**Background**

Survey firms and farm advisers photograph fields, quarries and building sites from the air. They buy their equipment from a catalogue and send one person with a car. They need a fixed-wing mapping drone that flies from rough ground. The maker is a small workshop for light airframes. It has no laminating room, and each tool must pay for itself at low volume.

**Goals**

- Carry a payload of up to 0.8 kg. The usual camera weighs 0.41 kg; its body is 120 x 67 x 34 mm, and its lens, 63 mm across and 27 mm long, looks straight down.
- Fly for one hour at about 70 km/h on the buyers' standard battery: 14.8 V, 11.3 Ah, 165 x 62 x 41 mm, 0.85 kg.
- Land on stubble or rough grass without a strip, sinking at no more than 7 m/s, with the lens kept off the ground.
- On a radio command, stop the motor and come down at once from any speed up to 100 km/h.
- Stay where it lands in a wind of 8 m/s.
- Be put together and taken apart by one person without tools.

**Constraints**

- Volume: 200 a year.
- Take-off mass: 3.1 kg at most.
- Span: 1.6 m at most. No piece may be longer than 0.9 m when packed.
- Launch: the buyers' rubber catapult, which accelerates the aircraft at 8 g. Its carriage pushes on two round necks of 6 mm with 9 mm heads, 86 mm apart, and needs about 8 mm of clear neck under the hull.
- Weather: dry, with dust and cut grass.
- Cost: parts and labour under €2,500, without camera and battery.

# The design

**What the hour and the landing ask for**

Places are in millimetres: x forward from a point 20 behind the wing root's trailing edge, y to the left, z up from the wing's chord plane.

At 70 km/h (19.4 m/s) and an assumed lift-to-drag ratio of 8, a 3.5 kg aircraft needs 34 / 8 x 19.4 = 83 W of useful power. With about half lost in propeller, motor and controller, that is 160 W. The battery holds 14.8 x 11.3 = 167 Wh, so the hour leaves almost nothing over, and drag and mass matter everywhere.

A belly landing from 70 km/h, braked at 0.5 g, slides for 38 m on the side where the lens looks out. I choose a parachute instead. A 2 m² canopy with a drag coefficient of 0.8 lowers 3.9 kg at √(2 x 38 / (1.225 x 0.8 x 2)) = 6.2 m/s. For its opening at 100 km/h I take 370 N, about ten times the loaded weight, as an estimate to be tested.

**A wing without a tail**

A tailed aircraft with a 1.6 m span and 0.42 m² of wing has a mean chord of 263 mm. Its tail would sit some three chords, or 0.8 m, behind the wing. The fuselage then passes the 0.9 m packing limit and needs another joint and more servos. A swept flying wing of 1,380 span does with two elevons and two small fins.

The propeller goes behind. In the nose it would stand where the pitot tube needs clean air. At the tail it must keep clear of the parachute's lines, so the controller brakes the motor and the airflow folds the blades.

Balance sets the layout: camera in the nose, battery in the middle, boards and motor aft. I estimate the neutral point at x 181. The centre of gravity comes to x 205 with the usual camera, and to x 219 with 0.8 kg and the battery moved 36 aft. That is 7 to 11% of the 334 mean aerodynamic chord.

**Wings that slide on**

Each panel slides on a 10 x 8 carbon tube, 700 long, and a 6 mm rod sets its incidence. In a 4 g pull-up at 3.9 kg, each panel carries about 57 N, centred 262 outside its root: 15 N m. The tube's section modulus is 58 mm³, so it sees 260 MPa, less than half of what such tube usually bears. Beyond it a 10 x 1.5 carbon spar carries on, joined to the rod's sleeve by two plywood ties.

The panels are moulded foam. At 200 pairs a year tools for them should pay for themselves, though no sum shows it yet, and the shape gets draft and a blunt 3.4 trailing edge so that the mould fills. Our foam weighs 0.15 g/cm³, which is heavy for a wing. Two cells therefore open from each root, with 5 of foam above and below them; a slide in the mould forms them.

A three-pole socket in the root rib connects the elevon servo as the panel slides home. Pins on the cover drop into the panels and keep them on. The fins slide over the trailing edge into grooves, and magnets hold them there.

**Pod: formed skins on a plywood frame**

Glass laminate would be light and stiff, but we can't laminate. Injection moulds for shells over half a metre long would break the cost aim at 200 a year. The cover and belly are 0.9 polycarbonate, formed and routed. Loads go through 3 mm laser-cut plywood, tabbed together and glued to the belly. Most small complex pieces are printed in nylon, which needs no tools; the propeller's yoke, the ring's lock and the riser's guide are milled from aluminium.

**Elevons**

Full throw of 20° at 100 km/h makes a hinge moment of about 0.15 N m (estimated). The horn is 20 long and the servo arm 13, so the servo gives 0.15 x 13 / 20 = 0.10 N m, against 0.15 rated and 0.4 at its peak. A 5 mm carbon tube carries the horn's torque along the elevon, and a 0.1 polyester film on the upper side is the hinge.

**Motor and propeller**

Cruise takes about 83 / 0.65 = 128 W at the shaft, or 0.16 N m at an assumed 7,500 rpm. The direct-drive outrunner is rated at 0.35 N m, which leaves power for the climb. It turns an 11 x 7 inch folding propeller on its own ball bearings.

Its screws clamp an aluminium plate and four metal spacers in a printed cup. Clamping the nylon itself would lose preload as the motor warms it.

**Letting the canopy out, and letting it go**

The bay lies under the battery and opens through the belly. A servo arm holds the lid's front; when it turns away, the lid drops about its rear tongues and a cord draws the canopy out.

The riser turns over a bar and leaves the aircraft at about x 212, between the two centres of gravity. The aircraft is meant to hang nearly level on its back and land on the cover, with the lens upward. The riser passes within 8 of either centre, but the tilt depends also on their height and on the air's push on the wing. It must be worked out before release, for nose or fins could strike first. Three foam arches inside the cover take the blow.

The wind would then drag it: 8 m/s on the canopy pulls with about 63 N. A hook therefore frees the riser's ring. The pull passes 3 beside the hook's pivot, so it puts 370 x 3 / 31 = 36 N on the crank pin. The crank stands on its dead centre, and the servo holds none of this. To open under 65 N, with friction of 0.5 at 15 radius, the hook needs 0.49 N m, and 0.05 for its pivot pin, less the 0.20 by which the pull helps: 0.34 N m. That is at most 0.34 x 9 / 40 = 0.08 N m at the servo.

One servo for both jobs would need a linkage some 200 long through the bay, so each has its own.

**Launch and battery**

At 3.91 kg and 8 g each lug takes 153 N. It runs from the deck through a close hole in the belly. The skin there bears about 169 N on 0.9 x 6 mm, or 31 MPa.

As the canopy opens, the battery pushes forward with 0.85 x 370 / 3.52 = 89 N. At launch it pushes back with 0.85 x 8 x 9.81 = 67 N. Mushroom fasteners and a strap are there to hold it, and in its forward place two padded tabs of the front bulkhead help against the forward push. In the aft place they don't, so fasteners and strap alone must first prove themselves in a pull of 0.85 x 370 / 2.99 = 105 N, which comes with the lighter foam proposed below.

**Supply and leads**

A power board feeds the 60 A controller and makes 5 V for the avionics and 8 V for the camera. If its 5 V converter fails, the controller's own converter takes over through diodes, so the radio and the lid's latch stay alive. Printed combs hold the leads beside the battery, and a silicone hose joins the pitot tube to the autopilot.

**Order of assembly and service**

The main deck takes the bulkheads, bay walls, ring lock and release servo. Root ribs, tail deck and cross tube follow, and then the belly is glued on. Launch lugs, latch servo, motor, boards and propeller go in after that. Both parachute servos hang on screwed brackets and lift out, and the controller and radios sit on peelable tape. Elevon servos are glued in, so a failed one costs work on its panel.

**Check against the brief**

- Take-off mass, 3.1 kg: missed. I estimate 3.52 kg with the usual camera and 3.91 kg with 0.8 kg. The dense foam is the main cause, and lighter foam the first remedy. Panels, elevons and fins hold about 0.79 kg of it, so a third of the density would save 0.53 kg: enough with the usual camera, though only by an estimated 0.11 kg that the scales must confirm, but not with 0.8 kg. They must be moulded at 0.05 g/cm³, with strength and balance worked out anew: the foam saved lies around x 90, so with the usual camera the centre of gravity moves from x 205 to about 226, and the battery must go its 36 aft to bring it back to 215. With 0.8 kg the aircraft would still weigh 3.38 kg and, at about x 239 with the battery already aft, be too nose-heavy without a new layout of the pod: will you accept that, or a payload of about 0.5 kg, which comes to x 221 and, with just 0.02 kg to spare, to 3.08 kg?
- Payload, 0.8 kg: the aircraft balances with it, if it fits the usual camera's seat, but only at that excess mass, and with the lighter foam not until the pod is laid out anew.
- One hour: missed with the full payload. At the same speed only the induced drag, about a quarter of the whole, changes with mass, by its square. That gives 167 / (160 x (0.75 + 0.25 x (3.91 / 3.52)²)) = 0.99 h, with nothing for boards and camera. With the usual camera it is missed too: the sum gives 63 minutes to an empty battery, with no reserve and nothing for boards and camera. The lighter foam brings the hour down to 160 x (0.75 + 0.25 x (2.99 / 3.52)²) = 149 Wh and leaves only 18 Wh for these, to be tested in flight. With 0.8 kg only 10 Wh would be left, so that hour too hangs on your answer about the payload.
- Sink rate, 7 m/s: 6.2 m/s calculated; to be tested, as is the cover's strength in landing.
- Lens off the ground: to be tested in wind; the aircraft is hung to land on its back, with the lens upward.
- Descent on command from 100 km/h: provided for; the opening load is to be tested. The riser guide takes 520 N from both legs of the riser, and stress estimates run from about 20 to over 50 MPa, where printed nylon may break and drop the aircraft on someone. It is therefore milled from 6061-T6 aluminium, which yields only at some 240 MPa; that costs more, and it weighs 52 g against 19 in nylon. The first one gets a proof load of 520 N.
- Staying put in 8 m/s: to be tested; by calculation the release needs 0.08 N m against 0.15 rated.
- No tools in the field: met; rod, pins, magnets, loops and straps all work by hand.
- Span: met, 1.38 m. Longest piece: met, a panel of about 0.8 m from corner to corner.
- Catapult: the necks fit, at 6 mm, 86 apart and about 8 clear. The launch is to be tested: at 8 g each 28 g fin pulls back with 2.2 N, and only its magnets and the groove's friction hold it.
- Weather: dry air is no trouble, but nothing is sealed, so rain grounds it, and dust and cut grass are to be tested.
- Cost: not costed. Formed skins, laser-cut plywood and printed nylon serve it, but parts, labour and each tool's share must be added up against the €2,500 before release.

The model that follows still has the dense foam. That holds up its release: with this foam it is too heavy and lands too early.

design.py (build123d, millimetres) builds the pieces and their assembly, and ends with product, the parts list, where each made piece names the folder of its shop programs. Its other words: bodies: what moves as one, the first standing still; joins: how the copies of a body hold; joints: a tree, each at 0 in the pose drawn; after: joints that move first; holds_by: the pair that keeps a setting, or hand, or load; lifted: off the floor for this move; stops: copies that meet at the end of a range; loops: pins that close a linkage; cables: drawn only; order: each copy with the way it comes from, and how far; show: about six seconds of the product at work; stands: false if it is held, hung or bolted down; comes_out: pulls right out; along: threaded on before the wire is fixed; flexes: a piece that bends as the hinge; yearly: how many are made in a year; spec: the ratings, loads, sizes and flows of such a product; turn: leaves its place by turning; drives: what moves each axis; tools: tool points with their payload; balances: it walks, flies, swims or balances. Part 1 of 3:

FILE: design.py
import functools
import math
from bisect import bisect

from build123d import *

# Geoscan Lite mapping wing. +x is forward, +y the left wing; heights count from the chord plane.

CHORD_Z = 138  # the chord plane above the fins' lower tips
SIDES = (1, -1)  # left, right
FIT = 0.2  # play of tabs, glued seats and printed fits
TIGHT = 0.03  # interference of plugs, splines and tee nuts

# Wing panels: y, leading edge, height above and depth below the chord, curl of the tip, rounding of its rear corner
WING = [(88, 366, 19, 13, 0, 0), (114, 366, 19, 13, 0, 0), (140, 349, 18.5, 12.7, 0, 0), (170, 321, 18, 12.3, 0, 0), (200, 298, 17.5, 12, 0, 0),
        (250, 268, 16.5, 11.5, 0, 0), (300, 244, 15.5, 11, 0, 0), (400, 200, 13.5, 10, 0, 0), (500, 155, 11.5, 9, 0, 0), (560, 120, 10.2, 8, 0, 0),
        (600, 84, 9.3, 7.5, 0, 0), (640, 28, 8, 6, 1, 0), (665, -28, 6.5, 4.5, 3, 0), (682, -85, 4, 3, 6, 6), (690, -128, 1.5, 1.5, 8, 19)]
WING_STATIONS = [88, 96, 105, 114, 120, 126, 132, 139, 148, 160, 175, 195, 220, 250, 285, 325, 370, 415, 460, 500, 535, 565, 590, 612, 630, 645, 657, 667, 675, 682, 687, 690]
ROOT_Y, ROOT_TE, TE_SWEEP = 100, 20, 19.8
TE_HALF = 1.7  # a blunt trailing edge, so that the mould fills
DRAFT, SEAT_DRAFT = 2, 1  # the second on walls that hold a fin or are glued to a spar
CELLS = [(212, 262, 295), (278, 350, 186)]  # hollows that open to the root: rear, front, and the y of their end
CELL_WALL, CELL_NOSE, CELL_R = 5, 17, 3  # foam over and under them, foam behind the leading edge, corners

# Pod: y, nose, tail, and the share there of the cover's hump, the belly's keel and the motor fairing
POD = [(0, 517, -22, 1, 1, 1), (10, 516, -22, 1, 0.98, 0.89), (18, 514, -21, 1, 0.95, 0.55), (26, 512, -18, 0.99, 0.91, 0.04), (38, 507, -12, 0.98, 0.81, 0),
       (52, 498, -6, 0.95, 0.62, 0), (65, 485, 0, 0.87, 0.40, 0), (73, 473, 3, 0.70, 0.26, 0), (79, 460, 6, 0.42, 0.17, 0), (85, 445, 8, 0.16, 0.10, 0),
       (93, 425, 11, 0.03, 0.04, 0), (105, 398, 15, 0, 0, 0), (118, 373, 20, 0, 0, 0), (130, 356, 25, 0, 0, 0)]
# share of the length from the nose, and the height added to the wing's section
HUMP = [(0, 0), (0.025, 18), (0.08, 32), (0.2, 38.5), (0.4, 40.5), (0.65, 42), (0.85, 40), (0.92, 33), (0.968, 10), (0.995, 0), (1.1, 0)]
KEEL = [(0, 0), (0.025, 6), (0.08, 13), (0.2, 21), (0.4, 26), (0.65, 33), (0.85, 29), (0.92, 20), (0.968, 6), (0.995, 0), (1.1, 0)]
FAIRING = [(0, 0), (0.86, 0), (0.92, 0.05), (0.968, 0.65), (0.995, 1), (1.1, 1)]
FAIRING_UP, FAIRING_DOWN = 22, 16
POD_STATIONS = [-0.09, -0.045, 0, 0.04, 0.08, 0.12, 0.17, 0.22, 0.28, 0.34, 0.41, 0.48, 0.56, 0.64, 0.71, 0.78, 0.84, 0.88, 0.91, 0.93, 0.945, 0.958, 0.969, 0.979, 0.988, 0.997, 1.008, 1.02]
POD_Y, TAIL_X, TAIL_Y, NOSE_CENTRE = 120, -26, 18, 400
TAIL_SWEEP = math.degrees(math.atan2(ROOT_TE - TAIL_X, POD_Y - TAIL_Y))
SKIN = 0.9
RIM_Z = 0.2  # the cover's rim above the belly's
WING_GAP = 0.65  # between the shells' flanges and the panels
BOND = 0.15  # glue line between frame and belly
CLEAR = 0.4  # from a formed shell, where nothing is glued
STRIP_FROM, STRIP_LENGTH, STRIP_BACK, STRIP_LIP, STRIP_WALL, STRIP_SLOT = 15, 96, 2.5, 5, 1.2, 3.9  # along and across the tail's edge
TONGUE_FROM, TONGUE_W, COVER_SETBACK = 26, 16, 5.6  # the cover's tongues under the strips' lips
VENT_AT, VENT_L, VENT_W = (11, 29), 16, 4
ROUTER_R = 1.5
FORMER_X, FORMER_T, FORMER_GAP = (163, 238, 369), 12, 2  # foam arches in the cover, on which the aircraft lands: rear faces, thickness, room over the battery
FORMER_GATE = [(74, 18), (60, 31)]  # the corners of their opening for leads and fittings

# Plywood frame
PLY = 3
DECK_Z = PLY / 2
RIB_X = (66, 400)
RIB_Y = ROOT_Y - PLY
REAR_X, FRONT_X, NOSE_X = 156, 335, 470  # the bulkheads' rear faces
BAY_Y, NOSE_Y = 47, 62  # half the width of the parachute bay and of the nose bulkhead
TAIL_DECK_X = 121
TAB = 24
DECK_TABS, TAIL_TAB, WALL_TABS = (190, 312), 100, (195, 300)
STOP_Y, STOP_H = 18, 22  # the bulkheads' tabs; the front bulkhead's stand up and stop the battery
WEB_X, WEB_Y, WEB_TABS = 4, 28, (30, 80)  # the webs under the tail deck: rear end, inner face, tabs
DECK_WINDOWS = [(207, -74, 58, 30), (289, -74, 74, 30), (289, 74, 74, 30), (350, 74, 32, 30)]
TAIL_WINDOWS = [(80, 47, 46, 20), (78, -47, 54, 20)]
LEAD_X, LEAD_Z, LEAD_W = 147, -4, 4  # the groove for a wing servo's lead
HOSE_HOLE, KNOT_RELIEF = (478, -19), 8

# Rods
ROD_X, ROD_Z, ROD_D, ROD_L, TUBE_D, TUBE_BORE = 130, 0.5, 10, 700, 12, 10.2
SLEEVE_L, ROD_PLAY = 249, 0.5  # the rod ends in the foam just beyond the sleeve
PEG_X, PEG_Z, PEG_D, PEG_IN, PEG_OUT = 270, 5, 6, 55, 15
SPAR_FROM, SPAR_TO, SPAR_H, SPAR_T, SPAR_TOP = (118, 231), (0, 595), 10, 1.5, 2
TIE_Y, TIE_R, TIE_TAIL, TIE_SLOT = (240, 346), 8.8, 7, 3  # two plywood ties pass the spar's bending into the sleeve
FILLER_STEP, BED_PLAY = 292, 0.04

# Wing locks
LOCK_AT, LOCK_D, LOCK_L, LOCK_FLANGE = (192, 110), 6, 12, (12, 1)
LOCK_PLATE, LOCK_PLATE_Z = (30, 18), 10.5

# Elevons; places on them count across and along the hinge from its inner end
HINGE_AT, HINGE_SWEEP, HINGE_Z, ELEVON_END = (48, 216), 17.4, 5.5, 600
HINGE_GAP, END_GAP, BEVEL, THROW = 1.5, 2, 26, 20
FILM_W, FILM_L, FILM_T, FILM_FROM, FILM_SLOPE = 30, 392, 0.1, 5, 5
TORQUE_D, TORQUE_L, TORQUE_BACK, TORQUE_Z = 5, 380, 9.5, 2  # a tube under the film takes the horn's torque to the elevon's far end
LINK_AT, HORN_DROP, HORN_FOOT, HORN_BACK, HORN_Z = 64, 20, (20, 20), 17, -2.5
SERVO_AHEAD, SERVO_Z = 138, -2
BLISTER_AT, BLISTER_D, BLISTER_H, BLISTER_Z, BLISTER_T, BLISTER_NOTCH = (162, 330), 86, 14, -8.5, 0.8, (8, 11)
LEAD_WAY = [(LEAD_X, ROOT_Y + 3), (LEAD_X, FILLER_STEP), (153, 299), (180, 308), (188, 316), (192, 338), (189, 349), (182, 352), (176, 350)]
PUSHROD_D, PUSHROD_THREAD, PUSHROD_IN = 2, 12, 7  # M2 at both ends, and how far it is screwed in
CLEVIS_L, CLEVIS_W, CLEVIS_H, CLEVIS_THROAT, CLEVIS_PIN, CLEVIS_TIP = 16, 6, 5, 7, 2, 1.6

# Servos, 30 x 30 x 11
SERVO_L, SERVO_W, SERVO_UP, SERVO_DOWN, SERVO_END = 30, 11, 7, 20, 5.5
EARS_L, EARS_T, EARS_PITCH, COLLAR_Z, SPLINE_D, SPLINE_Z = 40, 2, 35, 10, 5, 13.5
SERVO_MID = SERVO_END - SERVO_L / 2
ARM_Z, ARM_T, ARM_R, CRANK_R, ARM_REACH, ARM_TIP, ARM_HUB = 13.7, 2, 13, 9, 17, 2.5, 7.4
LATCH_OFF, RELEASE_OFF = 8, 12  # the parachute servos' axes from their bulkheads
HANGER_L, HANGER_POST, HANGER_NOTCH = 46, 9, 3
TEE_HOLE, TEE_FLANGE, TEE_CLAMP = 4.2, 11, 3.5  # M3 tee nuts in the decks, and the thickness that their screws clamp

# Fins
FIN_Y, FIN_T, FIN_SEAT, FIN_THROAT, FIN_GROOVE = 203, 8, -1, 14, 114
FIN_TOP = [(124, 16), (88, 37), (42, 52), (-10, 59), (-69, 59)]
FIN_BACK = [(-69, 59), (-76, 28), (-86, -9), (-103, -52), (-122, -95), (-141, -CHORD_Z)]
FIN_BELOW = [(-141, -CHORD_Z), (-89, -129), (-45, -110), (-10, -79), (12, -42), (24, -4)]
MAGNET_X, MAGNET_D, MAGNET_H = (70, 102), 5, 3

# Motor and propeller, 11 x 7 inch
THRUST_Z, MOTOR_X = 6, -28
MOTOR_D, MOTOR_H, MOTOR_BASE, MOTOR_FOOT, STATOR_D, STATOR_H, MOTOR_PCD, SHAFT_D, SHAFT_L, SHAFT_FLAT = 37.3, 30, 32, 4, 31, 15, 19, 5, 22, 0.5
CUP_D, CUP_L, CUP_WALL, CUP_FACE, CUP_CHEEK = 30, 28, 1.6, 3, 3.8
CUP_BORE, CUP_VENT, VENT_OFF, SPACER_D, PLATE_D, PLATE_T = 8.4, 4.6, 7.6, 6, 26, 1.5  # the motor's screws clamp a plate and four spacers, and no nylon
SPACER_HOLE, SPACER_LEAD = SPACER_D - 0.1, 0.3  # the knurled spacers are pressed in hot, and hold the motor in the cup without play
CUP_SCREWS = [(x, s * 22) for x in (7, 21) for s in SIDES]
YOKE_L, YOKE_W, YOKE_ARM, PIVOT_Y, ROOT_W, ROOT_R = 14, 14, 9, 20, 8, 4
PIVOT_X = MOTOR_X - MOTOR_H - YOKE_L + YOKE_ARM / 2
PROP_PITCH = 178
BLADE = [(28, 7.4, 6.5), (38, 15, 4.5), (52, 22, 3.4), (70, 25, 2.8), (92, 23, 2.2), (114, 18, 1.7), (131, 12, 1.2), (140, 5, 0.8)]  # radius, chord, thickness

# Cover fasteners: bearing from the nose's centre, and half the angle between a loop's legs
FASTENERS = [(0, 7), (70, 10), (-70, 10)]
BUTTON_Z, BUTTON_D, BUTTON_NECK, BUTTON_FOOT, BUTTON_GROOVE, BUTTON_H = 28, 11, 7, 0.8, 3.4, 5.6
CORD_D, KNOT_D, ANCHOR_Z = 3, 6.4, -5
SEAT = 0.1  # flat seats stand one to three times this off the curved skin, which their screws really draw flat
PITOT_Z, PITOT_D, PITOT_X, PITOT_BLOCK = -5, 3, (490, 541), (497, 12, 10)

# Parachute
LID_X, LID_Y, LID_R, LID_GAP = (REAR_X + 1.5, FRONT_X + 1.5), BAY_Y + 1.5, 6, 0.6
LID_TONGUE_Y, LID_TONGUE_W, LID_TONGUE_L, LID_SWING = 13, 12, 5, 45
LID_GUIDE_X, LID_GUIDE_L, LID_GUIDE_PLAY = LID_X[1] - 9, 5, 0.3  # lugs that centre the lid between the bay's walls
RING_SLOT = (140, 8)
LATCH_X, LATCH_Z = FRONT_X + PLY + LATCH_OFF, -48.8
LATCH_SCREWS = [(LATCH_X, SERVO_MID + s * 30) for s in SIDES]

# The riser's release
RELEASE_X, RELEASE_Y, RELEASE_Z, RELEASE_SWING = REAR_X - RELEASE_OFF, 28, -27, 120  # when locked, the crank stands on its dead centre
RELEASE_SCREWS = [(REAR_X + 9.5, BAY_Y + PLY / 2 + s * 9) for s in SIDES]
PIN_D, PIN_L = 4, 6.5  # the crank's pin
HOOK_AT, HOOK_Z, HOOK_T, HOOK_PIN, HOOK_SWING = (131, -3), -32, 3, 3, 19  # the pivot lies beside the riser's line, so that the pull helps the hook open
HOOK_HUB, HOOK_REACH, HOOK_NOSE, HOOK_TAIL = 6, 15, 19.5, 10  # radius of the hub, the jaw's two faces from the pivot, width of the tail
FORK_W, FORK_H, FORK_SLOT, FORK_DEPTH, FORK_PLAY, FORK_FLANGE, FORK_SCREW_Y = 20, 14, 4.4, 14.5, 0.3, (5, 52), 21.5
RING_D, RING_WIRE, RISER_D, RISER_SLIT = 18, 3, 3, (14, -19)  # the opening in the bulkhead: width and top
GUIDE_X, GUIDE_Z, GUIDE_WAIST, GUIDE_D = 205, -37, 12, 16  # the riser leaves the guide's bar under the middle of the centre of gravity's range
GUIDE_T, GUIDE_WINDOW, GUIDE_STRUT, GUIDE_TAB = 4, 26, 3.5, (-16, -6)  # the freed ring, 21 across, passes the window at any angle
PACK_X, LID_EYE = (220, FRONT_X - 9), (212, 32)
WASHER_D, WASHER_T = 9, 0.8  # ISO 7093 M3, on plywood
LUG_AT, LUG_D, LUG_L, LUG_HEAD = (358, 43), 6, 48 - WASHER_T, (9, 2.5)

# Payload and electrics
LENS_X, LENS_D, LENS_L, LENS_OPENING = 422, 63, 27, 66
HOOD_WALL, HOOD_VENT = 1.2, (26, 8)
CAMERA, CAMERA_OFF, GRIP = (67, 120, 34), (-2.5, 8), (58, 24, 9)
PAD_T, CRADLE_T, CRADLE_WALL, CRADLE_GRIP = 10, 20, 8, 0.6
BATTERY, STRAP_W, STRAP_T = (165, 62, 41), 30, 1.5
CAMERA_STRAP_Y, CAMERA_STRAP_W, PAD_RIM = 42, 12, CAMERA[0] / 2 + CRADLE_WALL + 2
FASTENER, FASTENER_Y = (160, 12.5, 5.7), 22  # two strips on the deck hold the battery wherever it is set
FASTENER_PAD, BATTERY_TRAVEL = 20, 36  # the length of the battery's four pads, and how far aft it goes for 0.8 kg
BATTERY_X, BATTERY_Z = FRONT_X - PAD_T - BATTERY[0] / 2, DECK_Z + FASTENER[2]  # for the 0.41 kg camera
CONTROLLER, CONTROLLER_X = (55, 26, 11), 72
CONTROLLER_ENDS, CONTROLLER_Z = [CONTROLLER_X - s * CONTROLLER[0] / 2 for s in SIDES], DECK_Z + CONTROLLER[2] / 2
MODEM, MODEM_AT = (57, 30, 12), (205, 66)
RECEIVER, RECEIVER_AT = (36, 36, 8), (350, -77)
COMBS, COMB_PITCH, COMB_BORE, COMB_MOUTH, COMB_T = [(210, -45.5), (272, -45.5), (272, 45.5)], 6, 4.2, 2.2, 5
LANE_Z = DECK_Z + 1 + COMB_BORE / 2
BOARD_T, BOARD_EDGE, STANDOFF_H, STANDOFF_STUD, STANDOFF_DEPTH = 1.6, 4, 6, 6, 4.5
AUTOPILOT, AUTOPILOT_AT = (82, 50), (77, -43)
POWER_BOARD, POWER_BOARD_AT = (72, 46), (80, 43)
BOARD_Z = DECK_Z + STANDOFF_H
BOARD_TOP = BOARD_Z + BOARD_T

# Connectors: JST PH (ways, place on the board, turn; each lead has a size of its own), XT60, and the three-pole MR60 and MR30
PH_PITCH, PH_W, PH_H, PH_WALL, PH_MATED = 2, 4.5, 6, 0.5, 8
XT_L, MR_L, XT_W, XT_KEY, XT_WALL, XT_BODY, XT_PITCH = 15.7, 22.8, 8.2, 2.7, 1, 8, 7.2
ROOT_PLUG, ROOT_BODY, ROOT_NOSE, ROOT_WALL = (12, 5.2), 8, 5, 0.7  # MR30: it mates as the panel slides home
AUTOPILOT_SOCKETS = {"controller": (5, -25.5, 20.5, 0), "supply": (6, -10.5, 20.5, 0), "modem": (4, 3.5, 20.5, 0), "receiver": (9, 20.5, 20.5, 0),
                     "parachute": (8, 36.5, 4.5, 90), "trigger": (3, 36.5, -10.5, 90), "wings": (7, 23.5, -20.5, 0)}
POWER_SOCKETS = {"autopilot": (6, -17, -18.5, 0), "camera": (2, 31.5, 7, 90)}
BATTERY_SOCKET, CONTROLLER_SOCKET = (23.5, -8, -90), (-0.5, -8, -90)
AIRSPEED_AT, AIRSPEED_PORT = (21, -6), (1.4, 3.2, 8)


# ---------------------------------------------------------------- the skin

def curve(rows, column=1):
    """A smooth function through a column of the rows, which never overshoots them."""
    xs, ys = [r[0] for r in rows], [r[column] for r in rows]
    steps = [b - a for a, b in zip(xs, xs[1:])]
    rates = [(b - a) / h for a, b, h in zip(ys, ys[1:], steps)]
    slopes = [*rates, rates[-1]]
    for _ in range(12):
        for k, (p, q, g, h) in enumerate(zip(rates, rates[1:], steps, steps[1:]), 1):
            fair = (3 * (h * p + g * q) - h * slopes[k - 1] - g * slopes[k + 1]) / (2 * (g + h))
            slopes[k] = math.copysign(min(abs(fair), 3 * abs(p), 3 * abs(q)), p) if p * q > 0 else 0

    def at(x):
        k = min(max(bisect(xs, x) - 1, 0), len(steps) - 1)
        t, h = (x - xs[k]) / steps[k], steps[k]
        return (1 + 2 * t) * (1 - t) ** 2 * ys[k] + t * (1 - t) ** 2 * h * slopes[k] + t * t * (3 - 2 * t) * ys[k + 1] + t * t * (t - 1) * h * slopes[k + 1]
    return at


def crossing(inside, low, high):
    """Where inside() ends between low and high."""
    for _ in range(26):
        middle = (low + high) / 2
        low, high = (middle, high) if inside(middle) else (low, middle)
    return low


def spaced(a, b, count):
    return [a + (b - a) * k / (count - 1) for k in range(count)]


def foil(u, face):
    """The reflexed wing section, 1 at its thickest; u squared is the share of the chord, face 1 the upper side."""
    power = 1.5 if face > 0 else 1.2
    thickest = 1 / (1 + 2 * power)
    return u * max(1 - u * u, 0) ** power / (math.sqrt(thickest) * (1 - thickest) ** power)


SPANWISE = [curve(WING, k) for k in range(1, 6)]
ACROSS = [curve([(k, math.copysign(POD[abs(k)][0], k), *POD[abs(k)][1:]) for k in range(1 - len(POD), len(POD))], c) for c in range(1, 7)]
ALONG = [curve([(math.sqrt(share), height) for share, height in rows]) for rows in (HUMP, KEEL, FAIRING)]


def wing_point(u, y, face):
    leading, up, down, curl, corner = (c(y) for c in SPANWISE)
    trailing = ROOT_TE - max(y - POD_Y, 0) * math.tan(math.radians(TE_SWEEP)) + corner
    return Vector(leading + (trailing - leading) * u * u, y, curl + face * ((up if face > 0 else down) * foil(u, face) + TE_HALF * u))


def wing_z(x, y, face):
    return wing_point(crossing(lambda u: wing_point(u, y, face).X > x, 0, 1), y, face).Z


@functools.cache
def wing_body():
    sections = []
    for y in WING_STATIONS:
        points = [wing_point(abs(k) / 14, y, math.copysign(1, k)) for k in range(-14, 15)]
        sections.append(Wire([Edge.make_spline(points, parameters=list(range(len(points)))), Edge.make_line(points[-1], points[0])]))
    return Solid.make_loft(sections)


def pod_point(u, row, face):
    """The outside of the cover (face 1) or belly (-1): the wing's section carried inboard, with hump, keel and fairing on it."""
    y, nose, tail, hump, keel, fairing = (c(row) for c in ACROSS)
    a = abs(u)
    z = WING[0][2 if face > 0 else 3] * (nose - tail) / (WING[0][1] - ROOT_TE) * foil(a, face) + TE_HALF * a + (SKIN + WING_GAP) * math.tanh(12 * a)
    z += hump * ALONG[0](a) if face > 0 else keel * ALONG[1](a)
    z += fairing * ALONG[2](a) * (FAIRING_UP if face > 0 else FAIRING_DOWN)
    return Vector(nose + (tail - nose) * u * (a + 0.02) / 1.02, y, face * math.copysign(z, u))


def pod_normal(u, row, face):
    along = pod_point(u + 0.002, row, face) - pod_point(u - 0.002, row, face)
    return (pod_point(u, row + 0.1, face) - pod_point(u, row - 0.1, face)).cross(along).normalized() * face


def on_skin(x, y, face):
    """The skin's point over or under x, y, and its outward normal."""
    row = crossing(lambda r: ACROSS[0](r) < y, 1 - len(POD), len(POD) - 1)
    u = crossing(lambda t: pod_point(t, row, face).X > x, 0, POD_STATIONS[-1])
    return pod_point(u, row, face), pod_normal(u, row, face)


def skin_z(x, y, face, depth=0):
    point, normal = on_skin(x, y, face)
    return point.Z - depth / normal.Z


@functools.cache
def on_nose(bearing, z):
    """The skin's point at that bearing from the nose's centre and that height, and its outward normal."""
    face, way = math.copysign(1, z), Vector(1, 0).rotate(Axis.Z, bearing)
    skin = lambda r: on_skin(NOSE_CENTRE + r * way.X, r * way.Y, face)
    return skin(crossing(lambda r: abs(skin(r)[0].Z) > abs(z), 40, 125))


@functools.cache
def pod_body(face, depth=0):
    """The solid under the skin, depth inside it, running past the rim, the sides and the tail."""
    sections, last = [], len(POD) - 1
    for row in spaced(-last, last, 4 * last + 1):
        points = [pod_point(u, row, face) - pod_normal(u, row, face) * depth for u in POD_STATIONS]
        if abs(row) > last - 0.1:
            points = [Vector(p.X, math.copysign(POD[-1][0], row), p.Z) for p in points]
        back = [points[-1], *(Vector(p.X, p.Y, -30 * face) for p in (points[-1], points[0])), points[0]]
        sections.append(Wire([Edge.make_spline(points, parameters=POD_STATIONS), *(Edge.make_line(a, b) for a, b in zip(back, back[1:]))]))
    return Solid.make_loft(sections)


def belly_band(xs, half, outer, inner):
    """A patch that follows the belly between two depths."""
    sections = []
    for x in xs:
        out, back = ([Vector(x, y, skin_z(x, y, -1, depth)) for y in spaced(-half, half, 11)] for depth in (outer, inner))
        sections.append(Wire([Edge.make_spline(out), Edge.make_line(out[-1], back[-1]), Edge.make_spline(back[::-1]), Edge.make_line(back[0], out[0])]))
    return Solid.make_loft(sections)


def frame_edge(places, face, gap=BOND):
    """The height at which a plate's edge clears the shell at all these places."""
    return face * min(face * skin_z(x, y, face, SKIN + gap) for x, y in places)


# ---------------------------------------------------------------- places

def sided(plane, side):
    """The plane for the left (1) or right (-1) copy of a piece that is symmetric about its own XZ."""
    flip = lambda v: Vector(v.X, side * v.Y, v.Z)
    return Plane(flip(plane.origin), flip(plane.x_dir), flip(plane.z_dir))


def facing(origin, normal):
    return Plane(origin, Vector(0, 1, 0).cross(normal), normal)


def tail_point(along, ahead, side=1):
    """A point by the tail's slanted edge."""
    p = Vector(TAIL_X, TAIL_Y) + Vector(ahead, along).rotate(Axis.Z, -TAIL_SWEEP)
    return p.X, side * p.Y


HINGE = Plane(HINGE_AT, Vector(1, 0).rotate(Axis.Z, HINGE_SWEEP), (0, 0, 1))
at_hinge = lambda ahead, along, z: HINGE.from_local_coords((ahead, along, z))
FILM = Plane(HINGE.location * Location((0, FILM_FROM + FILM_L / 2, HINGE_Z), (0, -FILM_SLOPE, 0))).offset(-FILM_T / 2)
ELEVON_SERVO = Plane(at_hinge(SERVO_AHEAD, LINK_AT + ARM_Z, SERVO_Z), -HINGE.x_dir, -HINGE.y_dir)
ELEVON_ARM = Plane(ELEVON_SERVO.origin, (0, 0, -1), ELEVON_SERVO.z_dir)
ELEVON_HORN = Plane(at_hinge(0, LINK_AT, 0), HINGE.x_dir, (0, 0, 1))
HORN_EYE, ARM_EYE = at_hinge(0, LINK_AT, HINGE_Z - HORN_DROP), at_hinge(SERVO_AHEAD, LINK_AT, SERVO_Z - ARM_R)
CLEVISES = [Plane(a, b - a, -HINGE.y_dir) for a, b in ((HORN_EYE, ARM_EYE), (ARM_EYE, HORN_EYE))]
PUSHROD_L = round((ARM_EYE - HORN_EYE).length) - 2 * (CLEVIS_L - PUSHROD_IN)
on_pushrod = lambda clevis, reach: Plane(clevis.origin + clevis.x_dir * reach, clevis.z_dir, clevis.x_dir)
TORQUE_TUBE = Plane(at_hinge(-TORQUE_BACK, FILM_FROM + (FILM_L - TORQUE_L) / 2, TORQUE_Z), HINGE.x_dir, HINGE.y_dir)
BLISTER_EXIT = at_hinge(crossing(lambda a: (at_hinge(a, LINK_AT, 0) - Vector(BLISTER_AT)).length > BLISTER_D / 2 - 3, 0, SERVO_AHEAD), LINK_AT, 0)
BLISTER = Plane((*BLISTER_AT, BLISTER_Z), BLISTER_EXIT - Vector(BLISTER_AT), (0, 0, -1))
SPAR = Plane((*SPAR_FROM, SPAR_TOP), Vector(SPAR_TO) - Vector(SPAR_FROM), (0, 0, 1))
SPAR_L = round(math.dist(SPAR_FROM, SPAR_TO))
spar_x = lambda y: SPAR_FROM[0] + (y - SPAR_FROM[1]) * SPAR.x_dir.X / SPAR.x_dir.Y
LATCH_SERVO = Plane((LATCH_X, 0, LATCH_Z + ARM_Z), (0, 1, 0), (0, 0, -1))
LATCH_ARM = Plane(LATCH_SERVO.origin, (-1, 0, 0), (0, 0, -1))
RELEASE_SERVO = Plane((RELEASE_X, RELEASE_Y, RELEASE_Z + ARM_Z), (0, -1, 0), (0, 0, -1))
RELEASE_ARM = Plane(RELEASE_SERVO.origin, (-1, 0, 0), (0, 0, -1))
CRANK = Plane(RELEASE_ARM.from_local_coords((CRANK_R, 0, ARM_Z)), (-1, 0, 0), (0, 0, -1))
JAW = Vector(HOOK_AT[0] + HOOK_REACH, 0, HOOK_Z)
RING_AT = JAW + Vector(math.sqrt((RING_D - RING_WIRE) ** 2 - HOOK_T ** 2) / 2, 0, 0)
RISER_TOP = Vector(GUIDE_X, 0, GUIDE_Z + (GUIDE_WAIST + RISER_D) / 2 + FIT)
MOTOR = Plane((MOTOR_X, 0, THRUST_Z), (0, 1, 0), (-1, 0, 0))
YOKE = Plane((MOTOR_X - MOTOR_H, 0, THRUST_Z))
BUTTONS = [facing(*on_nose(bearing, BUTTON_Z)) for bearing, _ in FASTENERS]
ANCHORS = [facing(*on_nose(bearing + s * spread, ANCHOR_Z)) for bearing, spread in FASTENERS for s in SIDES]
KNOTS = [anchor.offset(-SKIN - KNOT_D / 2 - CLEAR).origin for anchor in ANCHORS]
LOCKS = [facing(*on_skin(LOCK_AT[0], s * LOCK_AT[1], 1)) for s in SIDES]
LID_PIVOT = (LID_X[0], 0, skin_z(LID_X[0], LID_TONGUE_Y, -1, SKIN))
LID_NOTCH_Z, LID_EYE_Z = LID_PIVOT[2] + 7, skin_z(*LID_EYE, -1, SKIN) + 4.5
board_holes = lambda size, at=(0, 0): [(at[0] + a * (size[0] / 2 - BOARD_EDGE), at[1] + b * (size[1] / 2 - BOARD_EDGE)) for a in SIDES for b in SIDES]
BOARD_HOLES = board_holes(AUTOPILOT, AUTOPILOT_AT) + board_holes(POWER_BOARD, POWER_BOARD_AT)
on_board = lambda board, x, y, turn: Location((board[0] + x, board[1] + y, BOARD_TOP), turn)
SOCKETS = {name: (ways, on_board(board, *place)) for board, sockets in ((AUTOPILOT_AT, AUTOPILOT_SOCKETS), (POWER_BOARD_AT, POWER_SOCKETS)) for name, (ways, *place) in sockets.items()}
BATTERY_XT, CONTROLLER_XT = on_board(POWER_BOARD_AT, *BATTERY_SOCKET), on_board(POWER_BOARD_AT, *CONTROLLER_SOCKET)
WAYS = {ways: f"{word}-way" for ways, word in enumerate(("Two", "Three", "Four", "Five", "Six", "Seven", "Eight", "Nine"), 2)}
sockets_of = lambda ways: [name for name in SOCKETS if SOCKETS[name][0] == ways]
CAMERA_AT = (LENS_X + CAMERA_OFF[0], CAMERA_OFF[1])
GRIP_AT = (CAMERA_AT[0], CAMERA_AT[1] + (CAMERA[1] - GRIP[1]) / 2 - 2)


# ---------------------------------------------------------------- pod shells

def shell_plan(tail):
    """A shell's outline seen from above, from the left half of its tail edge."""
    half = [*tail, (POD[0][1] + 20, POD_Y)]
    return [*half, *((x, -y) for x, y in half[::-1])][::-1]


def tail_end(ahead):
    """How far along the tail's edge a line that lies so far ahead of it meets the shell's side."""
    return crossing(lambda along: tail_point(along, ahead)[1] < POD_Y, 0, 200)


BELLY_TAIL = [tail_point(0, 0), tail_point(tail_end(0), 0)]
COVER_TAIL = [tail_point(0, 0), tail_point(STRIP_FROM - 2, 0), tail_point(STRIP_FROM - 2, COVER_SETBACK), tail_point(TONGUE_FROM, COVER_SETBACK), tail_point(TONGUE_FROM, 0.5),
              tail_point(TONGUE_FROM + TONGUE_W, 0.5), tail_point(TONGUE_FROM + TONGUE_W, COVER_SETBACK), tail_point(tail_end(COVER_SETBACK), COVER_SETBACK)]


def cover_outline():
    with BuildSketch() as plan:
        Polygon(*shell_plan(COVER_TAIL), align=None)
        inside = [Vector(x, s * y) for k in (2, 3, 6) for x, y in [COVER_TAIL[k]] for s in SIDES]
        fillet([v for v in plan.vertices() if any((Vector(v) - p).length < 0.01 for p in inside)], ROUTER_R + 0.3)
    return plan.sketch


def cover_vents():
    with BuildSketch() as vents:
        with Locations(*[Location((VENT_AT[0], s * VENT_AT[1]), 90 - s * TAIL_SWEEP) for s in SIDES]):
            SlotOverall(VENT_L, VENT_W)
    return vents.sketch


def belly_openings():
    with BuildSketch() as openings:
        with Locations((sum(LID_X) / 2, 0)):
            RectangleRounded(LID_X[1] - LID_X[0], 2 * LID_Y, LID_R)
        SlotCenterPoint((LID_X[0], 0), (RING_SLOT[0] + RING_SLOT[1] / 2, 0), RING_SLOT[1])
        with Locations((LENS_X, 0)):
            Circle(LENS_OPENING / 2)
        with Locations((LATCH_X, 0)):
            Circle(ARM_HUB / 2 + 0.8)
        with Locations(*[(LUG_AT[0], s * LUG_AT[1]) for s in SIDES]):
            Circle(LUG_D / 2 + 0.1)
    return openings.sketch


def make_top_cover():
    outside, inside, outline, vents = pod_body(1), pod_body(1, SKIN), cover_outline(), cover_vents()
    with BuildPart() as cover:
        extrude(outline.moved(Location((0, 0, RIM_Z))), amount=100, dir=(0, 0, 1))
        add(outside, mode=Mode.INTERSECT)
        add(inside, mode=Mode.SUBTRACT)
        extrude(vents, amount=100, dir=(0, 0, 1), mode=Mode.SUBTRACT)
        with Locations(*[p.location for p in BUTTONS + LOCKS]):
            Cylinder(3.2 / 2, 6, mode=Mode.SUBTRACT)
    return cover.part


def make_belly_shell():
    outside, inside, openings = pod_body(-1), pod_body(-1, SKIN), belly_openings()
    with BuildPart() as belly:
        with BuildSketch():
            Polygon(*shell_plan(BELLY_TAIL), align=None)
        extrude(amount=100, dir=(0, 0, -1))
        add(outside, mode=Mode.INTERSECT)
        add(inside, mode=Mode.SUBTRACT)
        extrude(openings, amount=100, dir=(0, 0, -1), mode=Mode.SUBTRACT)
        with Locations(*[p.location for p in ANCHORS]):
            Cylinder((CORD_D + FIT) / 2, 6, mode=Mode.SUBTRACT)
        with Locations((POD[0][1], 0, PITOT_Z)):
            Cylinder(PITOT_D / 2 + 0.1, 16, rotation=(0, 90, 0), mode=Mode.SUBTRACT)
    return belly.part


def make_tail_strip():
    """A black channel on the tail's edge: glued to the belly, it closes the seam, and its upper lip takes the cover's tongue."""
    with BuildPart() as strip:
        with BuildSketch(Plane.XZ):
            with Locations((-STRIP_BACK, 0)):
                RectangleRounded(STRIP_BACK + STRIP_LIP, 2 * (STRIP_SLOT + STRIP_WALL), 0.5, align=(Align.MIN, Align.CENTER))
            with Locations((-BOND, -STRIP_SLOT + FIT)):
                Rectangle(2 * STRIP_LIP, 2 * STRIP_SLOT - FIT, align=Align.MIN, mode=Mode.SUBTRACT)
        extrude(amount=STRIP_LENGTH / 2, both=True)
    return strip.part


def cover_former(x, over=None):
    """A foam arch glued into the cover, with its feet on the deck; it bridges what stands up to the height over."""
    half, foot = RIB_Y - 1, DECK_Z + FIT
    top = [(y, frame_edge([(x, y), (x + FORMER_T, y)], 1, BOND / 2)) for y in spaced(-half, half, 49)]
    gate = [(FORMER_GATE[0][0], foot), *FORMER_GATE]
    with BuildPart() as former:
        with BuildSketch():
            with BuildLine():
                Spline(*top)
                Polyline(top[-1], (half, foot), *gate, *((-y, z) for y, z in gate[::-1]), (-half, foot), top[0])
            make_face()
            if over:
                RectangleRounded(BATTERY[1] + 2 * (STRAP_T + FORMER_GAP), 2 * (over + FORMER_GAP), 4, mode=Mode.SUBTRACT)
        extrude(amount=FORMER_T, dir=(0, 0, 1))
    return former.part


def make_rear_former():
    """Also holds the cover's flanges down beside the wings' lock pins."""
    return cover_former(FORMER_X[0], BATTERY_Z + BATTERY[2])


def make_middle_former():
    return cover_former(FORMER_X[1], BATTERY_Z + BATTERY[2] + 2 * STRAP_T)


def make_front_former():
    return cover_former(FORMER_X[2])


# ---------------------------------------------------------------- plywood frame

def make_root_rib():
    """The wall of the wing's recess."""
    xs = spaced(*RIB_X, 15)
    top, bottom = ([(x, frame_edge([(x, RIB_Y), (x, ROOT_Y)], face, gap)) for x in xs] for face, gap in ((1, CLEAR + BOND), (-1, BOND)))
    with BuildPart() as rib:
        with BuildSketch():
            with BuildLine():
                Spline(*bottom)
                Line(bottom[-1], top[-1])
                Spline(*top[::-1])
                Line(top[0], bottom[0])
            make_face()
            with Locations((ROD_X, ROD_Z)):
                Circle((TUBE_D + FIT) / 2, mode=Mode.SUBTRACT)
            with Locations((PEG_X, PEG_Z)):
                SlotOverall(PEG_D + FIT + 1, PEG_D + FIT, mode=Mode.SUBTRACT)  # long in x, for the foam's shrinkage
            with Locations((LEAD_X, LEAD_Z)):
                Rectangle(ROOT_PLUG[0] + FIT, ROOT_PLUG[1] + FIT, mode=Mode.SUBTRACT)  # MR30 socket
            with Locations(*[(x, 0) for x in (TAIL_TAB, *DECK_TABS)]):
                Rectangle(TAB + FIT, PLY + FIT, mode=Mode.SUBTRACT)
        extrude(amount=PLY)
    return rib.part


def make_main_deck():
    """Battery floor and roof of the parachute bay; its nose stands above the belly's rim and locates the cover."""
    nose = []
    for bearing in spaced(-78, 78, 21):
        point, normal = on_nose(bearing, -DECK_Z)
        nose.append(point - Vector(normal.X, normal.Y).normalized() * (SKIN + CLEAR))
    nose = [(p.X, p.Y) for p in nose]
    with BuildPart() as deck:
        with BuildSketch():
            with BuildLine():
                Spline(*nose)
                Polyline(nose[-1], (RIB_X[1] + 6, RIB_Y), (REAR_X, RIB_Y), (REAR_X, -RIB_Y), (RIB_X[1] + 6, -RIB_Y), nose[0])
            make_face()
            with Locations(*[(x, 0) for x in DECK_TABS]):
                Rectangle(TAB, 2 * ROOT_Y - FIT)
            with Locations(*[(x, s * (BAY_Y + PLY / 2)) for x in WALL_TABS for s in SIDES]):
                Rectangle(TAB + FIT, PLY + FIT, mode=Mode.SUBTRACT)
            with Locations(*[(x + PLY / 2, s * STOP_Y) for x in (REAR_X, FRONT_X) for s in SIDES], (NOSE_X + PLY / 2, STOP_Y)):
                Rectangle(PLY + FIT, TAB + FIT, mode=Mode.SUBTRACT)
            with Locations((FRONT_X + PLY, SERVO_MID)):
                Rectangle(LATCH_OFF + SERVO_W / 2 + 0.5, HANGER_L + 1, align=(Align.MIN, Align.CENTER), mode=Mode.SUBTRACT)  # passes the latch servo
            with Locations(*LATCH_SCREWS, *RELEASE_SCREWS):
                Circle(TEE_HOLE / 2, mode=Mode.SUBTRACT)
            with Locations(*[(BATTERY_X, s * (BATTERY[1] + STRAP_T) / 2) for s in SIDES]):
                SlotOverall(STRAP_W + 4, PLY, mode=Mode.SUBTRACT)
            with Locations(*[(CAMERA_AT[0] + a * (PAD_RIM + STRAP_T / 2), b * CAMERA_STRAP_Y) for a in SIDES for b in SIDES]):
                SlotOverall(CAMERA_STRAP_W + 4, PLY, rotation=90, mode=Mode.SUBTRACT)
            for x, y, length, width in DECK_WINDOWS:
                with Locations((x, y)):
                    RectangleRounded(length, width, 8, mode=Mode.SUBTRACT)
            with Locations(CAMERA_AT):
                RectangleRounded(CAMERA[0] + 2, CAMERA[1] + 2, 7, mode=Mode.SUBTRACT)
            with Locations(*[(LUG_AT[0], s * LUG_AT[1]) for s in SIDES]):
                Circle(3.2 / 2, mode=Mode.SUBTRACT)
            with Locations(HOSE_HOLE):
                SlotOverall(34, 10, rotation=80, mode=Mode.SUBTRACT)
            with Locations(*[(p.X, p.Y) for p in KNOTS]):
                Circle(KNOT_RELIEF / 2, mode=Mode.SUBTRACT)  # for the loops' knots
        extrude(amount=PLY)
    return deck.part


def make_tail_deck():
    """Carries the motor cup, the controller and the boards."""
    half = [(MOTOR_X + CUP_L + FIT, CUP_D / 2 + FIT), (TAIL_X, CUP_D / 2 + FIT), tail_point(0, 0), tail_point(crossing(lambda a: tail_point(a, 0)[1] < RIB_Y, 0, 200), 0), (TAIL_DECK_X, RIB_Y)]
    with BuildPart() as deck:
        with BuildSketch():
            Polygon(*[*half, *((x, -y) for x, y in half[::-1])][::-1], align=None)
            with Locations((TAIL_TAB, 0)):
                Rectangle(TAB, 2 * ROOT_Y - FIT)
            with Locations(*CUP_SCREWS):
                Circle(TEE_HOLE / 2, mode=Mode.SUBTRACT)
            with Locations(*[(x, s * (WEB_Y + PLY / 2)) for x in WEB_TABS for s in SIDES]):
                Rectangle(TAB + FIT, PLY + FIT, mode=Mode.SUBTRACT)
            with Locations(*BOARD_HOLES):
                Circle(3.2 / 2, mode=Mode.SUBTRACT)
            for x, y, length, width in TAIL_WINDOWS:
                with Locations((x, y)):
                    RectangleRounded(length, width, 8, mode=Mode.SUBTRACT)
        extrude(amount=PLY)
    return deck.part


def bulkhead_outline(x, half, tabs, top):
    """From the deck down to the belly, with tabs up through the deck to that height."""
    bottom = [(y, frame_edge([(x, y), (x + PLY, y)], -1)) for y in spaced(-half, half, 21)]
    with BuildSketch() as outline:
        with BuildLine():
            Spline(*bottom)
            Polyline(bottom[-1], (half, -DECK_Z), (-half, -DECK_Z), bottom[0])
        make_face()
        with Locations(*[(y, top) for y in tabs]):
            RectangleRounded(TAB, top + 2 * PLY, 1, align=(Align.CENTER, Align.MAX))
    return outline.sketch


def make_rear_bulkhead():
    outline = bulkhead_outline(REAR_X, RIB_Y, (STOP_Y, -STOP_Y), DECK_Z)
    with BuildPart() as bulkhead:
        with BuildSketch():
            add(outline)
            with Locations((0, LID_NOTCH_Z)):
                RectangleRounded(2 * LID_TONGUE_Y + LID_TONGUE_W + 2, 20, 1.5, align=(Align.CENTER, Align.MAX), mode=Mode.SUBTRACT)  # the lid's tongues
            with Locations((0, RISER_SLIT[1])):
                RectangleRounded(RISER_SLIT[0], 40, 3, align=(Align.CENTER, Align.MAX), mode=Mode.SUBTRACT)  # the ring with the riser's eye on it
            with Locations(*[(s * FORK_SCREW_Y, HOOK_Z) for s in SIDES]):
                Circle(3.2 / 2, mode=Mode.SUBTRACT)
        extrude(amount=PLY)
    return bulkhead.part


def make_front_bulkhead():
    outline = bulkhead_outline(FRONT_X, RIB_Y, (STOP_Y, -STOP_Y), STOP_H)
    with BuildPart() as bulkhead:
        extrude(outline, amount=PLY, dir=(0, 0, 1))
    return bulkhead.part


def make_nose_bulkhead():
    """Stands the deck's nose, ahead of the camera's window, on the belly."""
    outline = bulkhead_outline(NOSE_X, NOSE_Y, (STOP_Y,), DECK_Z)
    with BuildPart() as bulkhead:
        extrude(outline, amount=PLY, dir=(0, 0, 1))
    return bulkhead.part


def web_outline(x0, x1, y, tabs):
    """A lengthwise wall from a deck down to the belly."""
    bottom = [(x, frame_edge([(x, y), (x, y + PLY)], -1)) for x in spaced(x0, x1, 13)]
    with BuildSketch() as outline:
        with BuildLine():
            Spline(*bottom)
            Polyline(bottom[-1], (x1, -DECK_Z), (x0, -DECK_Z), bottom[0])
        make_face()
        with Locations(*[(x, 0) for x in tabs]):
            Rectangle(TAB, PLY)
    return outline.sketch


def make_bay_wall():
    outline = web_outline(REAR_X + PLY, FRONT_X, BAY_Y, WALL_TABS)
    with BuildPart() as wall:
        with BuildSketch():
            add(outline)
            with Locations((GUIDE_X, sum(GUIDE_TAB) / 2)):
                Rectangle(GUIDE_T + FIT, GUIDE_TAB[1] - GUIDE_TAB[0] + FIT, mode=Mode.SUBTRACT)
        extrude(amount=PLY)
    return wall.part


def make_tail_web():
    """Closes tail deck and belly into a box, which carries the motor."""
    outline = web_outline(WEB_X, TAIL_DECK_X, WEB_Y, WEB_TABS)
    with BuildPart() as web:
        extrude(outline, amount=PLY, dir=(0, 0, 1))
    return web.part


def tube(outside, bore, length, edge=0.3):
    with BuildPart() as part:
        with BuildSketch():
            Circle(outside / 2)
            if bore:
                Circle(bore / 2, mode=Mode.SUBTRACT)
        extrude(amount=length)
        chamfer(part.edges().filter_by(GeomType.CIRCLE), edge)
    return part.part


def make_cross_tube():
    return tube(TUBE_D, TUBE_BORE, 2 * ROOT_Y - FIT)


def make_long_rod():
    return tube(ROD_D, ROD_D - 2, ROD_L)


# ---------------------------------------------------------------- wing panels

def box_core(plane, x0, x1, y0, y1, z, reach, draft=DRAFT):
    """A drafted block over a rectangle of that plane."""
    grow = abs(reach) * math.tan(math.radians(draft))
    ring = lambda g, height: Wire.make_polygon([(*tuple(plane.from_local_coords(p))[:2], height) for p in ((x0 - g, y0 - g), (x1 + g, y0 - g), (x1 + g, y1 + g), (x0 - g, y1 + g))])
    return Solid.make_loft([ring(0, z), ring(grow, z + reach)], ruled=True)


def round_core(at, diameter, z, reach):
    return Solid.make_cone(diameter / 2, diameter / 2 + abs(reach) * math.tan(math.radians(DRAFT)), abs(reach), Plane((*at, z), z_dir=(0, 0, reach)))


def trench_core(plane, diameter, length, reach):
    """The bed of a tube along the plane's z, open toward its y as far as reach."""
    radius = (diameter + BED_PLAY) / 2
    foot = radius + reach * math.tan(math.radians(SEAT_DRAFT))
    with BuildPart() as core:
        with BuildSketch(plane):
            with BuildLine():
                ThreePointArc((-radius, 0), (0, -radius), (radius, 0))
                Polyline((radius, 0), (foot, reach), (-foot, reach), (-radius, 0))
            make_face()
        extrude(amount=length, dir=plane.z_dir)
    return core.part


def elevon_plan(ahead, wider, z):
    """The elevon's outline at height z: ahead of its hinge, wider at both ends, and running out past the trailing edge."""
    ends = (HINGE_AT[1] - wider, ELEVON_END + wider)
    front = [(HINGE_AT[0] + ahead / math.cos(math.radians(HINGE_SWEEP)) - (y - HINGE_AT[1]) * math.tan(math.radians(HINGE_SWEEP)), y, z) for y in ends]
    return Wire.make_polygon([*front, (-200, ends[1], z), (-200, ends[0], z)])


def film_recess():
    return Solid.make_box(FILM_W + 1, FILM_L + 1, 5, Plane(FILM.from_local_coords((-(FILM_W + 1) / 2, -(FILM_L + 1) / 2)), FILM.x_dir, FILM.z_dir))


def fin_groove():
    """Deep, and at its floor no wider than the fin, so that the walls hold the fin upright; the magnets only keep it home."""
    with BuildPart() as groove:
        add(box_core(Plane.XY, -30, FIN_GROOVE, FIN_Y - FIN_T / 2, FIN_Y + FIN_T / 2, FIN_SEAT, 20, SEAT_DRAFT))
        add([round_core((x, FIN_Y), MAGNET_D + 0.1, FIN_SEAT - MAGNET_H, MAGNET_H + 1) for x in MAGNET_X])
    return groove.part


@functools.cache
def panel_blank():
    """The left panel with all that is cut through it or into its upper side."""
    lean, groove = 25 * math.tan(math.radians(DRAFT)), fin_groove()
    elevon = Solid.make_loft([elevon_plan(HINGE_GAP / 2 + g, END_GAP + g, z) for g, z in ((lean, -25), (0, 0), (lean, 25))], ruled=True)
    with BuildPart() as panel:
        add(wing_body())
        with BuildSketch(Plane.YZ):
            Polygon((ROOT_Y, 0), (ROOT_Y + lean, 25), (ROOT_Y - 20, 25), (ROOT_Y - 20, -25), (ROOT_Y + lean, -25), align=None)
        extrude(amount=400, both=True, mode=Mode.SUBTRACT)
        add([elevon, film_recess(), groove], mode=Mode.SUBTRACT)
        add(box_core(Plane.XY, -30, FIN_THROAT, FIN_Y - FIN_T / 2, FIN_Y + FIN_T / 2, FIN_SEAT, -5, SEAT_DRAFT), mode=Mode.SUBTRACT)
        add(box_core(Plane(LOCK_AT), -(LOCK_PLATE[0] + FIT) / 2, (LOCK_PLATE[0] + FIT) / 2, -15, (LOCK_PLATE[1] + FIT) / 2, LOCK_PLATE_Z, 12), mode=Mode.SUBTRACT)
        add(round_core(LOCK_AT, LOCK_D + 4, LOCK_PLATE_Z + 4 - LOCK_L, LOCK_L - 3), mode=Mode.SUBTRACT)
    return panel.part

@functools.cache
def panel_pockets():
    """What is sunk into the left panel's underside: the beds of sleeve, spar and ties, the servo's pocket, its lead's groove and its plug's seat."""
    servo, roof = Plane(at_hinge(SERVO_AHEAD, LINK_AT + ARM_Z, 0), HINGE.x_dir, (0, 0, 1)), SERVO_Z + SERVO_W / 2
    trench = trench_core(Plane((ROD_X, ROOT_Y - 3, ROD_Z), (1, 0, 0), (0, 1, 0)), TUBE_D, ROD_L / 2 - ROOT_Y + 3 + ROD_PLAY, 20)
    plug = (ROOT_PLUG[0] + FIT) / 2
    with BuildPart() as pockets:
        add(trench)
        add(box_core(SPAR, -0.5, SPAR_L + 0.5, -(SPAR_T + FIT) / 2, (SPAR_T + FIT) / 2, SPAR_TOP, -22, SEAT_DRAFT))
        for y in TIE_Y:
            add(box_core(Plane.XY, spar_x(y) - TIE_TAIL - FIT, ROD_X + TIE_R + FIT, y - (PLY + FIT) / 2, y + (PLY + FIT) / 2, ROD_Z + TIE_R, -28, SEAT_DRAFT))
        add(box_core(Plane((LEAD_X, ROOT_Y)), -plug, plug, -3, ROOT_NOSE + ROOT_BODY + 2, LEAD_Z + ROOT_PLUG[1] / 2, -16, SEAT_DRAFT))
        add(round_core(BLISTER_AT, BLISTER_D + 1, BLISTER_Z, -11))
        add(box_core(servo, -SERVO_END - FIT, SERVO_L - SERVO_END + FIT, -SERVO_UP - 1, SERVO_DOWN + FIT, roof, -20))
        add(box_core(servo, -SERVO_MID - EARS_L / 2 - 0.5, -SERVO_MID + EARS_L / 2 + 0.5, -EARS_T - 0.5, 0.5, roof, -20))
        add(box_core(servo, -ARM_R, ARM_R, -ARM_Z - 5, -SERVO_UP - 0.5, roof, -20))
        for a, b in zip(LEAD_WAY, LEAD_WAY[1:]):
            add(box_core(Plane(a, Vector(b) - Vector(a), (0, 0, 1)), -1, math.dist(a, b) + 1, -LEAD_W / 2, LEAD_W / 2, LEAD_Z + LEAD_W / 2, -18))
    return pockets.part


def cell_core(rear, front, end):
    """Follows the wing's section one wall inside it, and narrows all the way, so that it draws out through the root."""
    ys = spaced(ROOT_Y - 2, end, 7)
    taper, rings, last = (ys[1] - ys[0]) * math.tan(math.radians(SEAT_DRAFT)), [], {}
    for k, y in enumerate(ys):
        xs = rear + k * taper, min(front - k * taper, SPANWISE[0](y) - CELL_NOSE)
        for face in SIDES:
            skin = [face * wing_z(x, y, face) - CELL_WALL for x in xs]
            last[face] = list(zip(xs, [min(z, curve(last[face])(x) - taper) for x, z in zip(xs, skin)] if k else skin))
        ring = Face(Wire.make_polygon([(x, y, face * z) for face in SIDES for x, z in last[face][::face]]))
        rings.append(ring.fillet_2d(CELL_R, ring.vertices()).outer_wire())
    return Solid.make_loft(rings, ruled=True)


@functools.cache
def panel_cells():
    """They take weight out of the thick inner wing; the web between them carries the short rod."""
    return [cell_core(*cell) for cell in CELLS]


@functools.cache
def make_left_panel():
    blank, pockets, cells = panel_blank(), panel_pockets(), panel_cells()
    with BuildPart() as panel:
        add(blank)
        add([pockets, *cells], mode=Mode.SUBTRACT)
        with Locations(Plane((PEG_X, ROOT_Y, PEG_Z), z_dir=(0, 1, 0)).location):
            Cylinder((PEG_D + 0.1) / 2, 2 * (PEG_IN + 1), mode=Mode.SUBTRACT)
    return panel.part


def make_right_panel():
    left = make_left_panel()
    with BuildPart() as panel:
        add(left)
        mirror(about=Plane.XZ, mode=Mode.REPLACE)
    return panel.part


@functools.cache
def elevon_blank():
    """Hinged along its upper edge, bevelled below it."""
    lean, bevel = math.tan(math.radians(DRAFT)), math.tan(math.radians(BEVEL))
    land = HINGE_Z - 1
    room = Solid.make_loft([elevon_plan(-HINGE_GAP / 2 - 15 * bevel, -15 * lean, land - 15), elevon_plan(-HINGE_GAP / 2, 0, land), elevon_plan(-HINGE_GAP / 2, 0, land + 5)], ruled=True)
    with BuildPart() as elevon:
        add(wing_body())
        add(room, mode=Mode.INTERSECT)
        add(film_recess(), mode=Mode.SUBTRACT)
        add(box_core(ELEVON_HORN, -HORN_BACK - HORN_FOOT[0] / 2 - FIT, -HORN_BACK + HORN_FOOT[0] / 2 + 4, -HORN_FOOT[1] / 2 - FIT, HORN_FOOT[1] / 2 + FIT, HORN_Z, -8), mode=Mode.SUBTRACT)
    return elevon.part


def elevon_groove():
    start = TORQUE_TUBE.offset(-1).origin
    return trench_core(Plane(start, -HINGE.x_dir, HINGE.y_dir), TORQUE_D, TORQUE_L + 2, 8)


@functools.cache
def make_left_elevon():
    blank, groove = elevon_blank(), elevon_groove()
    with BuildPart() as elevon:
        add(blank)
        add(groove, mode=Mode.SUBTRACT)
    return elevon.part


def make_right_elevon():
    left = make_left_elevon()
    with BuildPart() as elevon:
        add(left)
        mirror(about=Plane.XZ, mode=Mode.REPLACE)
    return elevon.part


def make_hinge_film():
    with BuildPart() as film:
        with BuildSketch():
            Rectangle(FILM_W, FILM_L)
        extrude(amount=FILM_T)
    return film.part


def make_torque_tube():
    return tube(TORQUE_D, TORQUE_D - 1, TORQUE_L, 0.1)


def make_rod_sleeve():
    return tube(TUBE_D, TUBE_BORE, SLEEVE_L)


def make_short_rod():
    return tube(PEG_D, 0, PEG_IN + PEG_OUT)


def make_spar():
    with BuildPart() as spar:
        Box(SPAR_L, SPAR_T, SPAR_H, align=(Align.MIN, Align.CENTER, Align.MAX))
    return spar.part


def spar_tie(y):
    """Shut round both sleeve and spar; its lower edge is flush with the wing as far as the trench."""
    rear, step, top, bottom = spar_x(y) - TIE_TAIL, ROD_X - TIE_R - 1, ROD_Z + TIE_R, ROD_Z - TIE_R
    with BuildPart() as tie:
        with BuildSketch():
            with BuildLine():
                Polyline((ROD_X, top), (rear, top), *((x, wing_z(x, y, -1)) for x in (rear, step)), (step, bottom), (ROD_X, bottom))
                ThreePointArc((ROD_X, bottom), (ROD_X + TIE_R, ROD_Z), (ROD_X, top))
            make_face()
            with Locations((ROD_X, ROD_Z)):
                Circle((TUBE_D + FIT) / 2, mode=Mode.SUBTRACT)
            with Locations((spar_x(y), SPAR_TOP - SPAR_H / 2)):
                Rectangle(TIE_SLOT, SPAR_H + FIT, mode=Mode.SUBTRACT)
        extrude(amount=PLY, dir=(0, 0, 1))
    return tie.part


def make_inner_tie():
    return spar_tie(TIE_Y[0])


def make_outer_tie():
    return spar_tie(TIE_Y[1])


def make_trench_filler():
    """Glued across the trench under the sleeve, flush with the wing as far as the blister."""
    top, ends = ROD_Z - TUBE_D / 2, (ROOT_Y + 1, TIE_Y[1] - PLY / 2 - FIT)
    skin = [(y, wing_z(ROD_X - 3, y, -1)) for y in spaced(ends[0], FILLER_STEP, 7)]
    with BuildPart() as filler:
        with BuildSketch():
            with BuildLine():
                Spline(*skin)
                Polyline(skin[-1], (FILLER_STEP, BLISTER_Z), (ends[1], BLISTER_Z), (ends[1], top), (ends[0], top), skin[0])
            make_face()
            with Locations((TIE_Y[0], ROD_Z)):
                Rectangle(PLY + 2 * FIT, 2 * TIE_R + FIT, mode=Mode.SUBTRACT)
        extrude(amount=TUBE_D, dir=(0, 0, 1))
    return filler.part


def make_lead_filler():
    """Closes the groove under the servo's lead as far as the blister."""
    top, ends = LEAD_Z - LEAD_W / 2, (ROOT_Y + ROOT_NOSE + ROOT_BODY + 1, FILLER_STEP - 5)
    skin = [(y, wing_z(LEAD_X - LEAD_W / 2, y, -1)) for y in spaced(*ends, 7)]
    with BuildPart() as filler:
        with BuildSketch():
            with BuildLine():
                Spline(*skin)
                Polyline(skin[-1], (ends[1], top), (ends[0], top), skin[0])
            make_face()
        extrude(amount=LEAD_W, dir=(0, 0, 1))
    return filler.part


def make_lock_plate():
    with BuildPart() as plate:
        with BuildSketch():
            RectangleRounded(*LOCK_PLATE, 1.5)
            SlotOverall(LOCK_D + 3, LOCK_D + 1, mode=Mode.SUBTRACT)  # long in x, for the cover's swing
        extrude(amount=PLY)
    return plate.part


def make_elevon_horn():
    eye, front = HINGE_Z - HORN_DROP, -HORN_BACK + HORN_FOOT[0] / 2
    with BuildPart() as horn:
        with BuildSketch(Plane.XY.offset(HORN_Z)):
            with Locations((-HORN_BACK, 0)):
                RectangleRounded(*HORN_FOOT, 2)
        extrude(amount=-2)
        with BuildSketch(Plane.XZ):
            Polygon((front, HORN_Z - 1), (front - HORN_FOOT[0] + 1, HORN_Z - 1), (front - HORN_FOOT[0] + 1, HORN_Z - 3), (-1, eye - 2.8), (2, eye + 2.2), (front, HORN_Z - 4), align=None)
            with Locations((0, eye)):
                Circle(3)
                Circle((CLEVIS_PIN + FIT) / 2, mode=Mode.SUBTRACT)
        extrude(amount=ARM_T / 2, both=True)
    return horn.part


def make_pushrod():
    return tube(PUSHROD_D, 0, PUSHROD_L)


def make_clevis():
    """Half a turn on the pushrod moves the elevon's neutral by 0.6 degrees."""
    with BuildPart() as clevis:
        with BuildSketch():
            Circle(CLEVIS_H / 2)
            Rectangle(CLEVIS_THROAT + 2, CLEVIS_H, align=(Align.MIN, Align.CENTER))
            Circle(CLEVIS_TIP / 2, mode=Mode.SUBTRACT)
        extrude(amount=CLEVIS_W / 2, both=True)
        Cylinder(CLEVIS_PIN / 2, CLEVIS_W, align=(Align.CENTER, Align.CENTER, Align.MIN), mode=Mode.SUBTRACT)
        with BuildSketch(Plane.YZ.offset(CLEVIS_L)):
            Circle(CLEVIS_H / 2 - 0.25)
        extrude(amount=CLEVIS_THROAT + 1 - CLEVIS_L)
        Box(2 * CLEVIS_THROAT, 2 * CLEVIS_H, ARM_T + FIT, mode=Mode.SUBTRACT)
        with Locations(Plane.YZ.offset(CLEVIS_L).location):
            Hole(PUSHROD_D / 2, CLEVIS_L - CLEVIS_THROAT)
    return clevis.part


def make_clevis_pin():
    """Its shoulder tightens on the clevis's far cheek, so that the eye stays free."""
    with BuildPart() as pin:
        add(screw(CLEVIS_TIP, CLEVIS_W, 3.5, 1.3, 1.3))
        Cylinder(CLEVIS_PIN / 2, (CLEVIS_W + ARM_T + FIT) / 2, align=(Align.CENTER, Align.CENTER, Align.MAX))
    return pin.part
